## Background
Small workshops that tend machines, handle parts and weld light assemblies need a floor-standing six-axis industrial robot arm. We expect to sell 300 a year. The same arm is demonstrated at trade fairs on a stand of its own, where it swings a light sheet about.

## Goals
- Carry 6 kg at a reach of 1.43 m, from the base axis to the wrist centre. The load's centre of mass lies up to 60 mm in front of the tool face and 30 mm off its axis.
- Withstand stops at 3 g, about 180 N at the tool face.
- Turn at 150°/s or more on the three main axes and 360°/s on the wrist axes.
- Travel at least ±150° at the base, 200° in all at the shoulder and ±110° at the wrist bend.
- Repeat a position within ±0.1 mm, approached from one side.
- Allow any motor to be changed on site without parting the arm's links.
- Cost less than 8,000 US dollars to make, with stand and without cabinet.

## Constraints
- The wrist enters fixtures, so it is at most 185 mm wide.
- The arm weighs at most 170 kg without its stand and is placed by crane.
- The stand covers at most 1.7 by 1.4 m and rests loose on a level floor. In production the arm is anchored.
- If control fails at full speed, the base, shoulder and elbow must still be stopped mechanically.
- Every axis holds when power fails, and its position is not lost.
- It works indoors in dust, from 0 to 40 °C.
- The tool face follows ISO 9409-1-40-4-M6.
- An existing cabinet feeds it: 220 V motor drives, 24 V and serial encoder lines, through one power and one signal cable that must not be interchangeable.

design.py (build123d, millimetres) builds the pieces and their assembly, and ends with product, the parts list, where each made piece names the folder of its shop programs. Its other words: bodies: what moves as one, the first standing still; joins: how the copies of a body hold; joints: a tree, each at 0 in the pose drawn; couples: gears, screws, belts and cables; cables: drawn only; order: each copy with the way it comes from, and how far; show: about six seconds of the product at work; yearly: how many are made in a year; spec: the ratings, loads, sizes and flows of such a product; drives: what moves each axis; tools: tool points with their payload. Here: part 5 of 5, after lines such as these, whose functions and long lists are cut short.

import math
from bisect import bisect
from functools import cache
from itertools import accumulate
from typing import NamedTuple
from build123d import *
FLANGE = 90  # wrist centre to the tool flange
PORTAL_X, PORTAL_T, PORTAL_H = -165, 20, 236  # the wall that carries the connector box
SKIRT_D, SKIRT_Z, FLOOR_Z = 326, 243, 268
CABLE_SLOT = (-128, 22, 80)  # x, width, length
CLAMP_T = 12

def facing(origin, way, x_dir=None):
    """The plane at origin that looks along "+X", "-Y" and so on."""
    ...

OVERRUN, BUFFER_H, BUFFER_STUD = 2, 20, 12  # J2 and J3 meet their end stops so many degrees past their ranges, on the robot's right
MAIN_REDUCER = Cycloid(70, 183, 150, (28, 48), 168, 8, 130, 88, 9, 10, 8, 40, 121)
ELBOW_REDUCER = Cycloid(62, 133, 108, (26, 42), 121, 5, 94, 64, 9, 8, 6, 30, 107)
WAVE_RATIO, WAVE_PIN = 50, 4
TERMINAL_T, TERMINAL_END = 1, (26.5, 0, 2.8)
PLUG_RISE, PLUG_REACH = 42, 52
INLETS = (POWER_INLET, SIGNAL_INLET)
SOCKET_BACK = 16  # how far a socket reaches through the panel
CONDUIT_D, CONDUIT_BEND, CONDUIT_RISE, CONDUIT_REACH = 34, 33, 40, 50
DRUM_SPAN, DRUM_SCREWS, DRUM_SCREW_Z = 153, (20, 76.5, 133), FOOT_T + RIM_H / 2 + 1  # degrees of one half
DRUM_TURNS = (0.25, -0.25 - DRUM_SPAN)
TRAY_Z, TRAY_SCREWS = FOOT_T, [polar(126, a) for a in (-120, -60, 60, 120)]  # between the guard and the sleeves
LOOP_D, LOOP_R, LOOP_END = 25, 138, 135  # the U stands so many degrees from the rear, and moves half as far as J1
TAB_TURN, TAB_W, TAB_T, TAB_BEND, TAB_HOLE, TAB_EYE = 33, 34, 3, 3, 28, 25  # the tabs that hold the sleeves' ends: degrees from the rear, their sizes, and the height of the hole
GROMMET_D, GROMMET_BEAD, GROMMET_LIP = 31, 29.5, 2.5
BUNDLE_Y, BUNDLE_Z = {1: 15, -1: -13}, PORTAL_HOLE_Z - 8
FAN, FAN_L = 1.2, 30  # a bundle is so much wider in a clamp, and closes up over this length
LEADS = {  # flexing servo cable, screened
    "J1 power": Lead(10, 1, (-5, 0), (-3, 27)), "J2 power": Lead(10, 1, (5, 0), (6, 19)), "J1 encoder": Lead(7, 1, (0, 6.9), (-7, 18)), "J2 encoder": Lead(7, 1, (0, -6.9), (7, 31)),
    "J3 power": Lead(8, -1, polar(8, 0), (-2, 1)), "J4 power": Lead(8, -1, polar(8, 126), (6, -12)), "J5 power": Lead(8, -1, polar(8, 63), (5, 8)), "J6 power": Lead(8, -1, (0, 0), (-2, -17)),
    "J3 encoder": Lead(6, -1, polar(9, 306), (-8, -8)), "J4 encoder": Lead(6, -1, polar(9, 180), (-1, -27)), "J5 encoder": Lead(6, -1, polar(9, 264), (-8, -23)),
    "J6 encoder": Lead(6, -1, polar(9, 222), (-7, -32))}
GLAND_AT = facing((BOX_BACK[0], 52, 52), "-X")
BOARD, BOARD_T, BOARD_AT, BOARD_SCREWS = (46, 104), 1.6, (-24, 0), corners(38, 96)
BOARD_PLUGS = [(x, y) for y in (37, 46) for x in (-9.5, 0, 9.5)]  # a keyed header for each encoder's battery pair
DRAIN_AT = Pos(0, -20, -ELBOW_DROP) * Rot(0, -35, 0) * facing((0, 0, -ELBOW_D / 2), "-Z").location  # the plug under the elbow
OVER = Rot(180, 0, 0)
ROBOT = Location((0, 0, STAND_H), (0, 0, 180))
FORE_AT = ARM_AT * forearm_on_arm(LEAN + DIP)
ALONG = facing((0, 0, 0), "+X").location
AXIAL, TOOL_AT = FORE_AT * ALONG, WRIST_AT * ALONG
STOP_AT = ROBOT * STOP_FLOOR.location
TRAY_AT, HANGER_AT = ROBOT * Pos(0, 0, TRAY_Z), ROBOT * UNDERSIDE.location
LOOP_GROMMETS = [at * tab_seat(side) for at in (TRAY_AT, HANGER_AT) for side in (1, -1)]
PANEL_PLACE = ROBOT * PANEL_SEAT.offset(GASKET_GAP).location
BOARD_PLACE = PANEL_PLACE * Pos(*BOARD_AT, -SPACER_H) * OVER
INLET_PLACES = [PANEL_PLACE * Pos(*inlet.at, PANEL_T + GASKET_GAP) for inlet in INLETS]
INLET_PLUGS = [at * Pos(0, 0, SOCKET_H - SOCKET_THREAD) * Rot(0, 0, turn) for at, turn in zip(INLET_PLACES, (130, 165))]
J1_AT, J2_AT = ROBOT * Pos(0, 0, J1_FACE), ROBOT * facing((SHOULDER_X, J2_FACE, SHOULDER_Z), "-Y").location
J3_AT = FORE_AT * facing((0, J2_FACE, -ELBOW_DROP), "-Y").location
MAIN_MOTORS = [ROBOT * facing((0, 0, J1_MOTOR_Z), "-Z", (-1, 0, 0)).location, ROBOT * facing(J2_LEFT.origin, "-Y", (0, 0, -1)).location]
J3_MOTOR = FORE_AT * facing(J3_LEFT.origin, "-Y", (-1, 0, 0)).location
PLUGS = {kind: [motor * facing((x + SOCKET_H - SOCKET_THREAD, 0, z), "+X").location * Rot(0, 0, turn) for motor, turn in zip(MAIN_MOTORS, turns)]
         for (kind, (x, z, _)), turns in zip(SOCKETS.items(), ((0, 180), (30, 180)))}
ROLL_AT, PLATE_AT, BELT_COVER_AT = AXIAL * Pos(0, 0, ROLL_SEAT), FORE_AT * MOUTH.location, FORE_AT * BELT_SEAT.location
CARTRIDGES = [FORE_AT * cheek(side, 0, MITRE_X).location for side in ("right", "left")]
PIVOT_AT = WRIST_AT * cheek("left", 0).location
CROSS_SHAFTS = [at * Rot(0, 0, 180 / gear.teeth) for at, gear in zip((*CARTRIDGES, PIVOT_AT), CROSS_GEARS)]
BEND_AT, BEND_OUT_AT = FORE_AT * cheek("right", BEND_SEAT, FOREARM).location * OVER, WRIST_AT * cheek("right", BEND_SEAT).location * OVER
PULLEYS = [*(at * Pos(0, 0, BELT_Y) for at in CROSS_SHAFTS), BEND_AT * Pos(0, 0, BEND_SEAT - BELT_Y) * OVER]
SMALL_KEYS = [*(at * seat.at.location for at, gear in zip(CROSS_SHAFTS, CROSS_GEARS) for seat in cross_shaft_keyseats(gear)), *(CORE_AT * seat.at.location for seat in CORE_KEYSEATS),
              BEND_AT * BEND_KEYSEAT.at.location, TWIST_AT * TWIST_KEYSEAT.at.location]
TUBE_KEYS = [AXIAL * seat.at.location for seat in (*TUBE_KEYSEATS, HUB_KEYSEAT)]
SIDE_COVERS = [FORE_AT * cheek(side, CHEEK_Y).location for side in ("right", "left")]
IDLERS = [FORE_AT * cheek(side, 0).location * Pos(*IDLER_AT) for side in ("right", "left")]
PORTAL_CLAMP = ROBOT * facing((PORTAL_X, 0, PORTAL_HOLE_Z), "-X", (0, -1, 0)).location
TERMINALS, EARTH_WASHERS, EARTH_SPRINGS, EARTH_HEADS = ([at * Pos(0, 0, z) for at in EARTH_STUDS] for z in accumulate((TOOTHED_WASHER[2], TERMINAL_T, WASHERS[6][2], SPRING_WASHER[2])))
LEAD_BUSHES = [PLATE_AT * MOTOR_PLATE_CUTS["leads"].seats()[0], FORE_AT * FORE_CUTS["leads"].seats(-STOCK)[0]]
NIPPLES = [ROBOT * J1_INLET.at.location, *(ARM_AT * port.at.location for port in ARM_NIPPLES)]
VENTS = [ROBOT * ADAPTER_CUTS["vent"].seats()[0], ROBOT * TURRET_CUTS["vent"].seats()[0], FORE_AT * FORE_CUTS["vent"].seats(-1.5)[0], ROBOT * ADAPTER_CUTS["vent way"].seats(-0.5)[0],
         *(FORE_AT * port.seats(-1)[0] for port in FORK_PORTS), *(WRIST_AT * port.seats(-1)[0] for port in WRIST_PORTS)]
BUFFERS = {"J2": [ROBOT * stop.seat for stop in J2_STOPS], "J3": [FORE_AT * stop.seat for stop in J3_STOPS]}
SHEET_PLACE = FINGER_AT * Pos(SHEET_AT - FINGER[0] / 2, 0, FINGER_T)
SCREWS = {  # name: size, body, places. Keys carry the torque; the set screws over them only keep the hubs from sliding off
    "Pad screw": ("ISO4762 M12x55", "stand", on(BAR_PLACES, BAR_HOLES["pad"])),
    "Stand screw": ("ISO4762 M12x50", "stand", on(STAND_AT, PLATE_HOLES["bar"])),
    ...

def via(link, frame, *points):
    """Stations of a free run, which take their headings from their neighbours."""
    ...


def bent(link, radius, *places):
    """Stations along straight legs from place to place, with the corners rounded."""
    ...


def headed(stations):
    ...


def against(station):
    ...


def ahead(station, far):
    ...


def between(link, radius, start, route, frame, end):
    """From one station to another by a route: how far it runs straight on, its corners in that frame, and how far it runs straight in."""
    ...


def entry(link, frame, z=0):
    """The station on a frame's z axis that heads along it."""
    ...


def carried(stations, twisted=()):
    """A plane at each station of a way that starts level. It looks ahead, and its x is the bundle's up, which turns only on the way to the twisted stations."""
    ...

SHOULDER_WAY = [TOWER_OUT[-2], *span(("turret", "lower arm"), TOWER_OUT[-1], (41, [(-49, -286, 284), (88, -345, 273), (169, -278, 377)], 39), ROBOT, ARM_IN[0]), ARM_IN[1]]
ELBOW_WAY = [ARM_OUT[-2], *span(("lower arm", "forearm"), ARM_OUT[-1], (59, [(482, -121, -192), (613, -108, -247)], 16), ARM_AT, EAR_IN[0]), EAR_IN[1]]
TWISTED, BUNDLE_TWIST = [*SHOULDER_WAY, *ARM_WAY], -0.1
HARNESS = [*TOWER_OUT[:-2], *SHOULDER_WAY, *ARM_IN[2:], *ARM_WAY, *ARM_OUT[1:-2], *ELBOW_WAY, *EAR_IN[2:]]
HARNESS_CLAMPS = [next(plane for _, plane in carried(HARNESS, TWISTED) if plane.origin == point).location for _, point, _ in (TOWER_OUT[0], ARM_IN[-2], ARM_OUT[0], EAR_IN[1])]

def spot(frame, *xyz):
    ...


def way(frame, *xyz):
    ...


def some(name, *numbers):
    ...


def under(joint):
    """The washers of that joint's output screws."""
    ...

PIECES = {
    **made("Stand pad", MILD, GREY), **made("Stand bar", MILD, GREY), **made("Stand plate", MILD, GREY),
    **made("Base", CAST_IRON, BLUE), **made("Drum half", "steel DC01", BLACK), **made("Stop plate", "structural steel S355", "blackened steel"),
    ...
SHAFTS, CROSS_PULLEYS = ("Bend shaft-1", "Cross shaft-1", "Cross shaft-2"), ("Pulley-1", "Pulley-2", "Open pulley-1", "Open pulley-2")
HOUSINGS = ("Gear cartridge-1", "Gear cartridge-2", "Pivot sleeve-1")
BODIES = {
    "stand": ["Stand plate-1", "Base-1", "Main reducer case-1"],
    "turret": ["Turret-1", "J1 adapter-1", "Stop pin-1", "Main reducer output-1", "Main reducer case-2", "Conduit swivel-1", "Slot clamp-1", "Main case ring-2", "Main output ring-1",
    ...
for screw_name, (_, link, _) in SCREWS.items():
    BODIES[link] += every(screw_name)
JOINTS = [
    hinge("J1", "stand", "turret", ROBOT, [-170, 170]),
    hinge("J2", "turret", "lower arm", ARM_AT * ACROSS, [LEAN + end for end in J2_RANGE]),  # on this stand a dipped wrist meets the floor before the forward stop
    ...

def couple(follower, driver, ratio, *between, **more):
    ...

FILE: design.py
COUPLES = [
    couple("J1 rotor", "J1", 1 - MAIN_REDUCER.ratio, "Main input gear-1", "Main reducer output-1", unit=True),
    couple("J2 rotor", "J2", -MAIN_REDUCER.ratio, "Main input gear-2", "Main reducer output-2", unit=True),
    couple("J3 rotor", "J3", ELBOW_REDUCER.ratio, "Elbow input gear-1", "Elbow reducer output-1", unit=True),
    couple("J4 tube", "J4", -WAVE_RATIO, "Roll reducer input-1", "Roll reducer output-1", unit=True),
    couple("J4 rotor", "J4 tube", None, "Motor pulley-1", "J4 pulley-1", belt="Motor belt-1"),
    couple("J5 input", "J5", -WAVE_RATIO, "Bend reducer input-1", "Bend reducer output-1", unit=True),
    couple("J5 cross shaft", "J5 input", None, "Pulley-1", "Open pulley-2", belt="Belt-1"),
    couple("J5 tube", "J5 cross shaft", -1, "Tube mitre-1", "Large mitre-1"),
    couple("J5 rotor", "J5 tube", None, "Motor pulley-2", "J5 pulley-1", belt="Motor belt-2"),
    couple("J6 input", "J6", -WAVE_RATIO, "Twist reducer input-1", "Twist reducer output-1", unit=True),
    couple("J6 pivot shaft", "J6 input", -1, "Small mitre-3", "Small mitre-4"),
    couple("J6 cross shaft", "J6 pivot shaft", None, "Pulley-2", "Open pulley-1", belt="Belt-2"),
    couple("J6 shaft", "J6 cross shaft", 1, "Small mitre-1", "Small mitre-2"),
    *[couple(f"{joint} idler", f"{joint} cross shaft", None, f"Idler bearing outer-{k}", f"Pulley-{k}", belt=f"Belt-{k}", crossed=True) for k, joint in enumerate(("J5", "J6"), 1)]]


def drive(joint, case, rotor, rated, peak, speed, **more):
    return {"joint": joint, "by": [case, rotor], "rated": rated, "peak": peak, "speed": speed, "brake": True, **more}


DRIVES = [  # motor torque x ratio x 0.8 for the cycloidal units; at the wrist the strain wave units set the limit
    drive("J1", "Main motor-1", "Main rotor-1", 575, 1500, 170), drive("J2", "Main motor-2", "Main rotor-2", 580, 1500, 170), drive("J3", "Elbow motor-1", "Elbow rotor-1", 205, 610, 220),
    drive("J4", "Wrist motor-1", "Wrist rotor-1", 25, 56, 450), drive("J5", "Wrist motor-2", "Wrist rotor-2", 16, 34, 410, **{"with": "J4"}),
    drive("J6", "Wrist motor-3", "Wrist rotor-3", 7, 23, 600, **{"with": "J4"})]  # and with J5

# Inner rings on the ground tube and shafts are light push fits against their collars and circlips
# Screws in the moving links and set screws have thread locker, the earth screws none; covers and plugs have liquid gasket; the reducers and both rooms of mitres are filled with grease. None is listed
JOINS = [[a, b, "press"] for a, b in [
    ("Main seal-1", "J1 adapter-1"), ("Main seal-2", "Turret-1"), ("Elbow seal-1", "Forearm-1"), ("Tube seal-1", "Wrist ring-1"), *zip(some("Shaft seal", 1, 2, 3), HOUSINGS),
    *zip(some("Dowel", 1, 2, 3, 4, 5), ("Forearm-1", "Forearm-1", "Tool flange-1", "Lower arm-1", "Wrist ring-1")), *zip(some("Main dowel", 1, 2), ("J1 adapter-1", "Lower arm-1")),
    *zip(some("Wrist dowel", 1, 2, 3), ("Wrist ring-1", "Wrist body-1", "Tool flange-1")), *[(f"Foot dowel-{k}", "Stand plate-1") for k in (1, 2)],
    ("Slot clamp-1", "Turret-1"), ("Portal clamp-1", "Connector box-1"), ("Lead bush-1", "Motor plate-1"), ("Lead bush-2", "Forearm-1"),
    *zip(some("Port clamp", 1, 2, 3), ("Turret-1", "Lower arm-1", "Lower arm-1")), ("Ear clamp-1", "Conduit end-1"),
    *[(f"Loop grommet-{k + 1}", ("Cable tray-1", "Cable hanger-1")[k // 2]) for k in range(4)],
    ("Tube bearing outer-2", "J4 hub-1"), ("Tube bearing outer-3", "Wrist ring-1"),
    *[(f"Tube bearing inner-{k}", "J5 tube-1") for k in (1, 2, 3)], *[(f"Needle bearing-{k}", "J5 tube-1") for k in (1, 2)],
    *[(f"Shaft bearing outer-{k + 1}", (*HOUSINGS, "J5 tube-1")[k // 2]) for k in range(8)],
    *[(f"Shaft bearing inner-{k + 1}", (*SHAFTS, "J6 shaft-1")[k // 2]) for k in range(8)],
    *[(f"{name}-{k}", f"Idler post-{k}") for name in ("Idler bearing inner", "Idler slide") for k in (1, 2)], ("Pivot bearing inner-1", "Pivot sleeve-1"), ("Pivot bearing outer-1", "Fork-1")]]
JOINS += [["Cable guard-1", other, "weld"] for other in ("Cable tray-1", "Cable shelf-1")]


def put(copies, frame=None, travel=40, *direction):
    """One step: the copies come from the frame's +z, or from the direction given in that frame."""
    return {"put": copies if isinstance(copies, list) else [copies], **({"from": way(frame, *direction), "travel": travel} if frame else {})}


def drive_in(name, *numbers):
    """Steps that drive these screws, one step for those that come from one side."""
    size, _, places = SCREWS[name]
    sides = {}
    for n in numbers or range(1, len(places) + 1):
        sides.setdefault(tuple(round(v, 3) + 0 for v in way(places[n - 1])), []).append(n)
    return [put(some(name, *ns), places[ns[0] - 1], int(size.split("x")[1]) + 2) for ns in sides.values()]


def group(name, steps, frame, travel, *direction):
    return [{"group": name, "steps": steps}, put(f"@{name}", frame, travel, *direction)]


def pair(name, n):
    return [f"{name} bearing inner-{n}", f"{name} bearing outer-{n}"]


def motor_with_gear(joint, size, n, frame, travel):
    return [*group(f"{joint} motor", [put([f"{size} motor-{n}", f"{size} rotor-{n}"]), put(f"{size} input gear-{n}", frame, 60), *drive_in(f"{joint} gear screw")], frame, travel, 0, 0, -1),
            *drive_in(f"{joint} motor screw")]


def keyed(key, at, hub, *way_on):
    """A key into its seat at, then its hub."""
    return [put(key, at, 5), put(hub, *way_on)]


def cartridge(k, gear, screw, link, extra=()):
    """The inner bearing is pressed on to the bare shaft. A stepped sleeve then pushes that shaft and that bearing's outer ring home together, while the anvil backs the housing and both rings of the outer bearing."""
    at, inner, outer = CROSS_SHAFTS[k - 1], 2 * k - 1, 2 * k
    return [put(HOUSINGS[k - 1]), *extra, put(pair("Shaft", outer), at, 8), *group(link, [put(SHAFTS[k - 1]), put(pair("Shaft", inner), at, 38)], at, 45, *BACK),
            put(f"Shim-{outer}", at, 16), put(f"Shaft circlip-{k}", at, 16), put(f"Shaft seal-{k}", at, 35, *BACK),
            put(f"Shim-{inner}", at, 28, *BACK), *keyed(f"Small key-{inner}", SMALL_KEYS[inner - 1], gear, at, 28, *BACK), *drive_in(screw),
            *keyed(f"Small key-{outer}", SMALL_KEYS[outer - 1], CROSS_PULLEYS[k - 1], at, 14), *drive_in(f"{link} pulley screw")]


def grommets(*numbers):
    return [put(f"Loop grommet-{n}", LOOP_GROMMETS[n - 1], 8) for n in numbers]


def earth_lugs(frame, *numbers):
    return [put(some(name, *numbers), frame, 12) for name in ("Earth toothed washer", "Ring terminal", "Earth washer", "Earth spring washer")]


def plugs(*numbers):
    return [put(f"Grease plug-{n}", VENTS[n - 1], 12) for n in numbers]


def buffers(joint):
    return [put(f"{joint} buffer-{k}", at, BUFFER_STUD + 2) for k, at in enumerate(BUFFERS[joint], 1)]


def side_motor(k, joint):
    """It goes in at the slack end of its slots, while a finger in the window holds its belt open for the pulley's cone. It is drawn out until the span sounds true, and screwed tight."""
    screws_of_it = range(4 * k - 3, 4 * k + 1)
    return [*group(f"{joint} motor", [put(f"Motor slide-{k}"), put([f"Wrist motor-{k}", f"Wrist rotor-{k}"], PLATE_AT), *drive_in("Side motor screw", *screws_of_it),
                                      put(f"Motor pulley-{k}", AXIAL, 20), *drive_in(f"{joint} motor pulley screw")], PLATE_AT, 45),
            put(some("Slide washer", *screws_of_it), PLATE_AT, 10), *drive_in("Slide screw", *screws_of_it)]


BACK, WORLD = (0, 0, -1), Location()
ORDER = [
    put(some("Stand pad", 1, 2, 3, 4)), put(some("Stand bar", 1, 2, 3, 4), WORLD), *drive_in("Pad screw"), put("Stand plate-1", WORLD), *drive_in("Stand screw"), put(some("Foot dowel", 1, 2), WORLD, 18),
    *group("base", [put("Base-1"), *group("tray", [put("Cable tray-1"), put("Cable guard-1", WORLD), put("Cable shelf-1", PORTAL_CLAMP), *grommets(1, 2)], WORLD, 230), *drive_in("Tray screw"),
                    put("Grease nipple-1", NIPPLES[0], 12), put("Stop plate-1", STOP_AT), *drive_in("Stop screw"),
                    *[put(f"Drum half-{k + 1}", ROBOT * Rot(0, 0, turn + DRUM_SPAN / 2), 130, 1, 0, 0) for k, turn in enumerate(DRUM_TURNS)], *drive_in("Drum screw")], WORLD, 60),
    *drive_in("Anchor screw"),
    put("Main case ring-1", ROBOT, 60), put(["Main reducer case-1", "Main reducer output-1"], ROBOT, 80), *drive_in("J1 case screw"),
    *group("turret", [put("J1 adapter-1"), *plugs(4, 1), put("Main seal-1", ROBOT, 20), put("Main output ring-1", ROBOT, 12, *BACK), put("Main dowel-1", ROBOT, 18, *BACK), put("Turret-1", ROBOT, 60),
                      put("Stop pin-1", ROBOT, 45, *BACK), *drive_in("Stop pin screw"), *drive_in("Turret screw"), put("Slot clamp-1", ROBOT, 40, *BACK), put("Cable hanger-1", HANGER_AT, 30),
                      *drive_in("Hanger screw"), *grommets(3, 4), *buffers("J2")], ROBOT, 70),
    *drive_in("J1 output screw"), put(some("Eye bolt", 1, 2), ROBOT, 25), *motor_with_gear("J1", "Main", 1, MAIN_MOTORS[0], 350),
    put("Grease plug-2", VENTS[1], 90), put("Main case ring-2", J2_AT, 50), put(["Main reducer case-2", "Main reducer output-2"], J2_AT, 80), *drive_in("J2 case screw"),
    put("Main seal-2", J2_AT, 100, *BACK), *motor_with_gear("J2", "Main", 2, MAIN_MOTORS[1], 170),
    *group("lower arm", [put("Lower arm-1"), put(["Main output ring-2", "Elbow output ring-1", "Main dowel-2", "Dowel-4"], J2_AT, 18, *BACK)], J2_AT, 30),
    put(under("J2"), J2_AT, 60), *drive_in("J2 output screw"),
    *group("forearm", [
        put("Forearm-1"), *plugs(3), put("Drain plug-1", FORE_AT * DRAIN_AT, 12), *buffers("J3"), put("Lead bush-2", LEAD_BUSHES[1], 60), put("Elbow seal-1", J3_AT, 70), put("Elbow case ring-1", J3_AT, 40),
        put(["Elbow reducer case-1", "Elbow reducer output-1"], J3_AT, 70), *drive_in("J3 case screw"),
        *motor_with_gear("J3", "Elbow", 1, J3_MOTOR, 190),
        *group("roll drive", [put(["Roll reducer case-1", "Roll reducer output-1", "Roll reducer input-1"]), put("J4 cup-1", AXIAL, 10, *BACK), *drive_in("Cup screw"), put("J4 tube-1", AXIAL, 25, *BACK),
                              *group("roll hub", [put("J4 hub-1"), put(pair("Tube", 2), AXIAL, 30), *keyed("Key-3", TUBE_KEYS[2], "J4 pulley-1", AXIAL, 14, *BACK), *drive_in("J4 pulley screw")], AXIAL, 25, *BACK),
                              *drive_in("Dog screw")], AXIAL, 560), *drive_in("J4 case screw"),
        *group("bend tube", [put("J5 tube-1"), put("Needle bearing-1", AXIAL, 110, *BACK), put("Needle bearing-2", AXIAL, 110),
                             *group("wrist ring", [put("Wrist ring-1"), put("Wrist dowel-1", AXIAL, 12, *BACK), put("Dowel-5", AXIAL, 12)], AXIAL, 55),
                             put("Tube seal-1", AXIAL, 48),  # oiled, over a 0.2 thick fitting sleeve that covers the keyseat and both grooves and is then drawn off forward
                             put("Tube circlip-3", AXIAL), put(pair("Tube", 3), AXIAL), put("Tube circlip-4", AXIAL)], AXIAL, 610),
        put("Bearing cap-1", AXIAL), *drive_in("J4 output screw"), put("Tube shim-1", AXIAL, 30), put("Mitre spacer-1", AXIAL, 30), *keyed("Key-2", TUBE_KEYS[1], "Tube mitre-1", AXIAL, 25),
        *drive_in("Tube mitre screw"),
        put("Tube circlip-2", AXIAL, 30, *BACK), *keyed("Key-1", TUBE_KEYS[0], "J5 pulley-1", AXIAL, 30, *BACK), put("Tube circlip-1", AXIAL, 30, *BACK), put(pair("Tube", 1), AXIAL, 14, *BACK),
        put("Tube circlip-5", AXIAL, 8, *BACK),
        *group("twist shaft", [put("J6 shaft-1"), put(pair("Shaft", 8), AXIAL, 20), put("Shim-7", AXIAL, 15), *keyed("Small key-8", SMALL_KEYS[7], "Small mitre-1", AXIAL, 15),
                               *drive_in("J6 shaft mitre screw")], AXIAL, 660),
        put(pair("Shaft", 7), AXIAL, 20, *BACK), *keyed("Small key-7", SMALL_KEYS[6], "Shaft coupling hub-1", AXIAL, 14, *BACK), *drive_in("Coupling shaft screw"),
        put(some("Dowel", 1, 2), PLATE_AT, 12), {"put": some("Motor belt", 1, 2), "in_place": "wound"},  # each is hung on its tube's pulley, over its window
        *group("motor plate", [put("Motor plate-1"), put("Lead bush-1", PLATE_AT, 16), put("Conduit end-1", AXIAL, 12), put("Ear clamp-1", AXIAL, 36)], PLATE_AT, 60), *drive_in("Motor plate screw"),
        put("Motor stool-1", PLATE_AT, 40),
        *group("J6 motor", [put(["Wrist motor-3", "Wrist rotor-3"]), put("Motor coupling hub-1", AXIAL, 14), *drive_in("Coupling key screw"), put("Coupling spider-1", AXIAL, 14)], PLATE_AT, 60),
        *drive_in("J6 motor screw"), *side_motor(1, "J4"), *side_motor(2, "J5"), put("Belt cover-1", BELT_COVER_AT, 8), *drive_in("Belt cover screw"),
        put(some("Cover pillar", 1, 2), PLATE_AT, 25)], J3_AT, 30, *BACK),
    put(under("J3"), J2_AT, 60), *drive_in("J3 output screw"), put(some("Grease nipple", 2, 3), J2_AT, 70),
    put("Fork-1", AXIAL, 70), *drive_in("Fork screw"), *plugs(5, 6),
    *group("bend cartridge", cartridge(1, "Large mitre-1", "Large mitre screw", "J5 cross shaft"), CARTRIDGES[0], 70),
    *group("twist cartridge", cartridge(2, "Small mitre-2", "J6 cross shaft mitre screw", "J6 cross shaft"), CARTRIDGES[1], 70), *drive_in("Cartridge screw"),
    *group("wrist body", [put("Wrist body-1"), *plugs(7, 8), put("Wrist dowel-2", BEND_AT, 28, *BACK)], AXIAL, 120),
    *group("bend unit", [put(["Bend reducer case-1", "Bend reducer output-1", "Bend reducer input-1"]), *keyed("Small key-9", SMALL_KEYS[8], "Open pulley-2", PULLEYS[3], 14),
                         *drive_in("J5 input pulley screw")], BEND_AT, 55, *BACK),
    *drive_in("J5 case screw"), *drive_in("J5 output screw"),
    *group("pivot", cartridge(3, "Small mitre-3", "J6 pivot shaft mitre screw", "J6 pivot shaft", [put(pair("Pivot", 1), PIVOT_AT, 25, *BACK)]), PIVOT_AT, 70), *drive_in("Sleeve screw"),
    *group("twist unit", [put(["Twist reducer case-1", "Twist reducer output-1", "Twist reducer input-1"]), put("Shim-8", TOOL_AT, 15, *BACK),
                          *keyed("Small key-10", SMALL_KEYS[9], "Small mitre-4", TOOL_AT, 15, *BACK), *drive_in("J6 input mitre screw")], TOOL_AT, 50), *drive_in("J6 case screw"),
    {"put": some("Belt", 1, 2), "in_place": "wound"},  # each is hung on its flanged pulley, and slid on to the open one from the side
    *[step for k, at in enumerate(IDLERS, 1) for step in (*group(f"idler {k}", [put(f"Idler slide-{k}"), put(f"Idler post-{k}", at, 8), put(pair("Idler", k), at, 12)], at, 25),
                                                         put(some("Idler washer", 2 * k - 1, 2 * k), at, 20))], *drive_in("Idler screw"),
    *[put(f"Side cover-{k + 1}", at, 20) for k, at in enumerate(SIDE_COVERS)], *drive_in("Side cover screw"),
    *group("flange", [put("Tool flange-1"), put("Wrist dowel-3", TOOL_AT, 10, *BACK), put("Dowel-3", TOOL_AT, 12)], TOOL_AT, 10), *drive_in("J6 output screw"),
    put(some("Port clamp", 1, 2, 3), J2_AT, 14), put([*some("Conduit elbow", 1, 2), "Conduit swivel-1"], J2_AT, 20), *drive_in("Conduit screw"), *drive_in("Tower port screw"),
    *[put(f"{kind} plug-{k + 1}", at, 12) for kind, places in PLUGS.items() for k, at in enumerate(places)],
    put("Rear cover-1", PLATE_AT, 200), *drive_in("Upper cover screw"), *drive_in("Lower cover screw"),
    *group("box", [put("Connector box-1"), put("Portal clamp-1", PORTAL_CLAMP, 15, *BACK)], PORTAL_CLAMP, 30), *drive_in("Box screw"), put("Earth gland-1", PORTAL_CLAMP, 12),
    *earth_lugs(PORTAL_CLAMP, 1, 2, 3), *drive_in("Earth screw"), put("Panel gasket-1", PANEL_PLACE, 10),
    *group("panel", [put("Connector panel-1"), put(["Socket gasket-1", "Signal gasket-1"], PANEL_PLACE, 10), put(["Inlet socket-1", "Signal socket-1"], PANEL_PLACE, 20), *drive_in("Socket screw"),
                     *earth_lugs(BOARD_PLACE, 4), *drive_in("Panel earth screw"), put(some("Board spacer", 1, 2, 3, 4), BOARD_PLACE, 10), put("Battery board-1", BOARD_PLACE, 10), *drive_in("Board screw")], PANEL_PLACE, 50),
    *drive_in("Panel screw"), put(["Inlet plug-1", "Signal plug-1"], PANEL_PLACE, 12),
    put("Tool disc-1", TOOL_AT, 10), put("Tool bar-1", TOOL_AT, 10), *drive_in("Tool screw"),
    put("Tool finger-1", TOOL_AT, 10), *drive_in("Finger screw"), put("Tool sheet-1", SHEET_PLACE, 10), *drive_in("Sheet screw")]


# ================================================================ cables
def cable(d, finish, stations):
    apart = [b for a, b in zip([None, *stations], stations) if not a or (b[1] - a[1]).length > 3]
    return {"d": d, "finish": finish, "through": [[link, [round(v, 2) for v in point], [round(v, 3) for v in heading]] for link, point, heading in headed(apart)]}


def strand(stations, place, clamps, twisted=()):
    """The way of one lead of a bundle, which fans out in its clamps."""
    middles, out = [(clamp * Pos(0, 0, CLAMP_T / 2)).position for clamp in clamps], []
    for link, plane in carried(stations, twisted):
        away = min((plane.origin - middle).length for middle in middles) - CLAMP_T / 2
        fan = max(1, FAN - (FAN - 1) * away / FAN_L)
        out.append((link, plane.from_local_coords((fan * place[0], -fan * place[1])), plane.z_dir))
    return out


def loop_sleeve(side):
    """From its grommet on the tray forward round the column, up in a U, and back to its grommet on the hanger."""
    low, high = TRAY_Z + TAB_T + LOOP_D / 2, SKIRT_Z - TAB_EYE
    bight = (high - low) / 2

    def at(link, degrees, climb, lift=0):
        a, c = math.radians(degrees), math.radians(climb)
        heading = Vector(math.sin(a) * math.cos(c), side * math.cos(a) * math.cos(c), math.sin(c))
        return link, (ROBOT * Pos(-LOOP_R * math.cos(a), side * LOOP_R * math.sin(a), low + lift + bight * (1 - math.cos(c)))).position, (ROBOT * Pos(heading)).position - ROBOT.position

    run = range(TAB_TURN, LOOP_END, 35)
    turn = [at("stand" if climb < 90 else "turret", LOOP_END + math.degrees(bight * math.sin(math.radians(climb)) / LOOP_R), climb) for climb in range(0, 181, 30)]
    stations = [at("stand", TAB_TURN, 0, TRAY_Z + TAB_EYE - low), *(at("stand", a, 0) for a in run[1:]), *turn, *(at("turret", a, 180) for a in run[::-1])]
    (_, _, first), (_, _, last), behind = stations[0], stations[-1], TAB_T + GROMMET_LIP
    return [("stand", ahead(stations[0], -behind).position, first), *stations, ("turret", ahead(stations[-1], behind).position, last)]


def socket_back(name):
    """Where a lead leaves its socket, looking into the box, with x away from the socket's middle."""
    joint, kind = name.split()
    inlet = int(kind == "encoder")
    return INLET_PLACES[inlet] * OVER * Rot(0, 0, 60 * SOCKET_ORDER[kind].index(joint)) * Pos((INLETS[inlet].d - 15) / 2, 0, SOCKET_BACK)


def to_turret(name):
    """A lead from its socket through its service loop, the portal clamp, its sleeve and the slot clamp."""
    lead, sleeve = LEADS[name], loop_sleeve(LEADS[name].side)
    portal, middle = (ROBOT * Pos(PORTAL_X - CLAMP_T, y, z) * ALONG for y, z in (lead.portal, (BUNDLE_Y[lead.side], BUNDLE_Z)))
    slot = ROBOT * Pos(CABLE_SLOT[0] + lead.slot[0], lead.slot[1])
    loop = strand([*between("stand", PORTAL_BEND, entry("stand", middle, CLAMP_T), PORTAL_WAYS[lead.side], ROBOT, sleeve[0]), *sleeve], lead.place, [middle])
    corner = Pos(slot.position.X, slot.position.Y, loop[-1][1].Z)
    return [*between("stand", 3 * lead.d, entry("stand", socket_back(name)), SERVICE_LOOPS[name], ROBOT, entry("stand", portal)), *loop,
            *bent("turret", 3 * lead.d, ahead(loop[-1], 0), ahead(loop[-1], lead.d), corner, slot * Pos(0, 0, SKIRT_Z + CLAMP_T))]


def plug_mouth(link, plug_at):
    return entry(link, plug_at * Pos(PLUG_REACH, 0, PLUG_RISE) * ALONG * OVER)


def lug(n):
    return entry("stand", TERMINALS[n] * Pos(TERMINAL_END) * ALONG)


def shoulder_lead(name):
    (joint, kind), d, below = name.split(), LEADS[name].d, to_turret(name)
    above = between("turret", 3 * d, below[-1], TURRET_WAYS[name], ROBOT, plug_mouth("turret", PLUGS[kind.title()][int(joint[1]) - 1]))
    return cable(d, ORANGE if kind == "power" else GREEN, [*below, *above])


def arm_lead(name):
    d, below, arm = LEADS[name].d, to_turret(name), strand(HARNESS, LEADS[name].place, HARNESS_CLAMPS, TWISTED)
    end = entry("forearm", FORE_AT * facing(BRANCH_ENDS[name], "+Y").location)
    return cable(d, DARK, [*below, *between("turret", 3 * d, below[-1], TOWER_WAY, ROBOT, arm[0]), *arm, *between("forearm", 3 * d, arm[-1], BRANCHES[name], FORE_AT, end)])


def battery_pair(header, joint):
    """From its header into the sheath of that encoder's lead, just behind the socket."""
    start, end = entry("stand", BOARD_PLACE * Pos(*header), BOARD_T + 8), entry("stand", socket_back(f"{joint} encoder") * Pos(2, 0, 6) * ALONG * OVER)
    return cable(PAIR_D, DARK, between("stand", 3 * PAIR_D, start, BATTERY_WAYS[joint], PANEL_PLACE, end))


def trunk(d, finish, n, *points):
    mouth = against(plug_mouth("stand", INLET_PLUGS[n]))
    return cable(d, finish, [*bent("stand", 0, ahead(mouth, 0), ahead(mouth, 6)), *via("stand", ROBOT, *points)])


ORANGE, GREEN, EARTH, DARK = "#e07a1f plastic", "#3f9a5a plastic", "#9ab52a plastic", "black plastic"
PAIR_D, PORTAL_BEND = 2.5, 35
SOCKET_ORDER = {"power": ("J5", "J3", "J4", "J6", "J1", "J2"), "encoder": ("J3", "J5", "J6", "J4", "J1", "J2")}
PORTAL_WAYS, TOWER_WAY = {1: (35, [], 11), -1: (38, [], 12)}, (30, [], 45)
# Every lead is 305 from its socket to the portal clamp, and lies in an S on the box's floor. So the panel comes 150 out with all of them on it, for the contacts and the cells
SERVICE_LOOPS = {
    "J1 power": (39, [(-370, 108, 40), (-215, 44, 31)], 22), "J1 encoder": (22, [(-342, -23, 40), (-225, -10, 28)], 30),
    "J2 power": (52, [(-338, 80, 49), (-251, 82, 39)], 39), "J2 encoder": (46, [(-340, -33, 47), (-264, -21, 36)], 52),
    "J3 power": (49, [(-324, 9, 48), (-258, 31, 32)], 63), "J3 encoder": (46, [(-315, -82, 46), (-247, -77, 43)], 12),
    "J4 power": (30, [(-357, 41, 34), (-263, -6, 33)], 6), "J4 encoder": (22, [(-352, -48, 35), (-247, -34, 30)], 31),
    "J5 power": (24, [(-305, 63, 52), (-206, 95, 97)], 46), "J5 encoder": (30, [(-336, -81, 42), (-250, -56, 39)], 27),
    "J6 power": (28, [(-358, 53, 38), (-256, 28, 31)], 36), "J6 encoder": (26, [(-346, -55, 35), (-246, -41, 30)], 28)}
EARTH_WAYS = {  # the two that end on the panel have the same slack
    "gland": (19, [(-246, 72, 114), (-303, 77, 78)], 10), "socket": (21, [(-181, 78, 208), (-196, 55, 138), (-233, 26, 126)], 4), "panel": (31, [(-186, -86, 188), (-195, -35, 198), (-270, 14, 125)], 13)}
BATTERY_WAYS = {  # in the order of the headers
    "J3": (8, [(38, -44, -26)], 17), "J1": (6, [(-10, -27, -30)], 10), "J4": (12, [], 5), "J2": (8, [(25, -51, -35), (50, -14, -23)], 5), "J5": (10, [(6, -53, -19)], 11), "J6": (11, [], 5)}
BRANCH_ENDS = {"J3 power": (-45, 105, -130), "J3 encoder": (-45, 188, -130), "J4 power": (-169.6, 53, 35.5), "J4 encoder": (-223, 53, 33.5),
               "J5 power": (-169.6, -75, 35.5), "J5 encoder": (-223, -75, 33.5), "J6 power": (-223.6, -11, 35.5), "J6 encoder": (-277, -11, 33.5)}

BRANCHES = {  # in the rear cover, where every plug is entered toward the robot's left
    "J3 power": (36, [(-185, -84, 33), (-248, -78, 57), (-277, -74, -18), (-155, -11, -51), (-71, 11, -47), (-26, -33, -73), (-60, -20, -117), (-52, 47, -114)], 43),
    "J3 encoder": (44, [(-177, -93, 42), (-219, -74, 53), (-254, -63, 24), (-256, -53, -24), (-149, -2, -39), (-52, 0, -45), (-32, -12, -77), (-49, -11, -123), (-59, 68, -122), (-55, 130, -127)], 13),
    "J4 power": (22, [(-141, -82, 43), (-156, -13, 38)], 4), "J4 encoder": (25, [(-153, -74, 41), (-190, 19, 49)], 33),
    "J5 power": (8, [(-161, -96, 31)], 8), "J5 encoder": (59, [(-181, -88, 37)], 23),
    "J6 power": (4, [(-149, -121, 43), (-204, -48, 34)], 27), "J6 encoder": (64, [(-164, -61, 42), (-208, -66, 45), (-257, -55, 36)], 42)}
TURRET_WAYS = {  # from the slot up the tower and out to the plugs of J1 and J2
    "J1 power": (16, [(-126, 48, 288), (-29, 77, 427), (-64, 142, 441)], 34), "J1 encoder": (45, [(-121, 67, 378), (-104, 86, 416)], 39),
    "J2 power": (24, [(-75, 50, 326), (-44, 71, 364), (-8, 79, 457), (-4, 137, 462), (6, 135, 332)], 29), "J2 encoder": (62, [(-112, 71, 378), (-103, 104, 392), (-79, 145, 366), (-20, 178, 336)], 31)}
CABLES = [
    trunk(18, ORANGE, 0, (-420, 170, 135), (-520, 215, 40), (-650, 150, 0), (-800, 40, -46), (-960, -40, -96)),
    trunk(12, GREEN, 1, (-410, 10, 110), (-490, 20, 20), (-620, -20, -50), (-760, -70, -100), (-960, -110, -99)),
    cable(6, EARTH, [*between("stand", 18, lug(0), EARTH_WAYS["gland"], ROBOT, entry("stand", ROBOT * GLAND_AT.location, -11)), entry("stand", ROBOT * GLAND_AT.location, 33),
                     *via("stand", ROBOT, (-450, 52, -10), (-540, 40, -100), (-960, -75, -102))]),
    cable(4, EARTH, between("stand", 12, lug(1), EARTH_WAYS["socket"], ROBOT, entry("stand", INLET_PLACES[0], -SOCKET_BACK))),
    cable(4, EARTH, between("stand", 12, lug(2), EARTH_WAYS["panel"], ROBOT, against(lug(3)))),
    *map(battery_pair, BOARD_PLUGS, BATTERY_WAYS),
    *[cable(LOOP_D, DARK, loop_sleeve(side)) for side in (1, -1)], *[cable(CONDUIT_D, DARK, stations) for stations in (SHOULDER_WAY, ELBOW_WAY)],
    *map(shoulder_lead, TURRET_WAYS), *map(arm_lead, BRANCHES)]

product = {
    "name": "Six-axis industrial robot, 6 kg, 1.43 m",
    "yearly": 300,
    "pieces": PIECES, "bodies": BODIES, "joins": JOINS, "joints": JOINTS, "couples": COUPLES, "drives": DRIVES, "order": ORDER,
    # Rails, all from the cabinet (three-phase 220 V, 4 kVA; its stop button opens the drives' contactor and drops every brake):
    #   motor phases, 220 V from one servo drive each: J1 and J2 6 A (18 A peak, 1.5 mm2), J3 4.2 A (12.6 A, 0.75 mm2), J4 to J6 1.6 A (4.8 A, 0.5 mm2), each with its earth core
    #   brakes, 24 V from one relay output each: J1 and J2 0.9 A, J3 0.5 A, J4 to J6 0.3 A, a pair in each motor's lead
    #   encoders, 5 V 0.15 A and a serial pair from each drive; 3.6 V from a header of its own on the battery board keeps each one's turns while the cabinet is off
    #   thermal protectors, a pair in each encoder's lead to an input of its drive
    # The orange trunk and the Inlet socket carry 6 x (3 phases, earth, brake pair) and the frame's earth: 37 of 40 contacts, with the J1 and J2 phases and the frame's earth on the seven of 25 A.
    # The green trunk and the Signal socket carry 6 x (5 V, 0 V, serial pair, protector pair, screen): 42 of 44 contacts. Every core has its own contact. Fuses and breakers are in the cabinet.
    # The battery pair of each encoder's lead leaves the sheath behind the socket, and ends in a two-pole housing on its header.
    # The frame's earth comes through the gland to its own boss. From a second boss it goes to the Inlet socket, where the trunk joins it to the motors' earths at the cabinet's bar, and from a third to the panel.
    # The faces under the lugs are bare. From the sockets J1 and J2 have an orange and a green lead each, J3 to J6 two black leads each.
    # A lead is threaded from its motor with its crimped contacts bare, which snap into the socket and the housing while the panel is out.
    "cables": CABLES,
    "tools": [{"on": "Tool flange-1", "at": spot(TOOL_AT, 0, 0, FLANGE), "payload_kg": 6}],
    "show": [
        {"move": {"J2": 25, "J3": -45, "J5": -50}, "seconds": 1.2},
        {"move": {"J1": -100, "J4": 90, "J6": 90}, "seconds": 1.4},
        {"move": {"J1": -100, "J2": 60, "J3": -50, "J4": 0, "J5": 25, "J6": 180}, "seconds": 1.2},
        {"move": {"J1": 75, "J2": 30, "J3": -60, "J5": -30, "J6": 0}, "seconds": 1.8},
        {"move": {"J1": 0, "J2": 0, "J3": 0, "J5": 0}, "seconds": 1.2}],
    "spec": {"grams": 594000,  # an estimate: 150 kg of robot, 442 of stand and 2 of tool
             "volts": 220,
             "loads": [{"on": "Tool flange-1", "newtons": 180, "way": [0, 0, -1], "at": spot(TOOL_AT, 0, 0, FLANGE)}],  # the payload at 3 g
             "mates": [["Tool flange-1", "PCD 40"]]}}
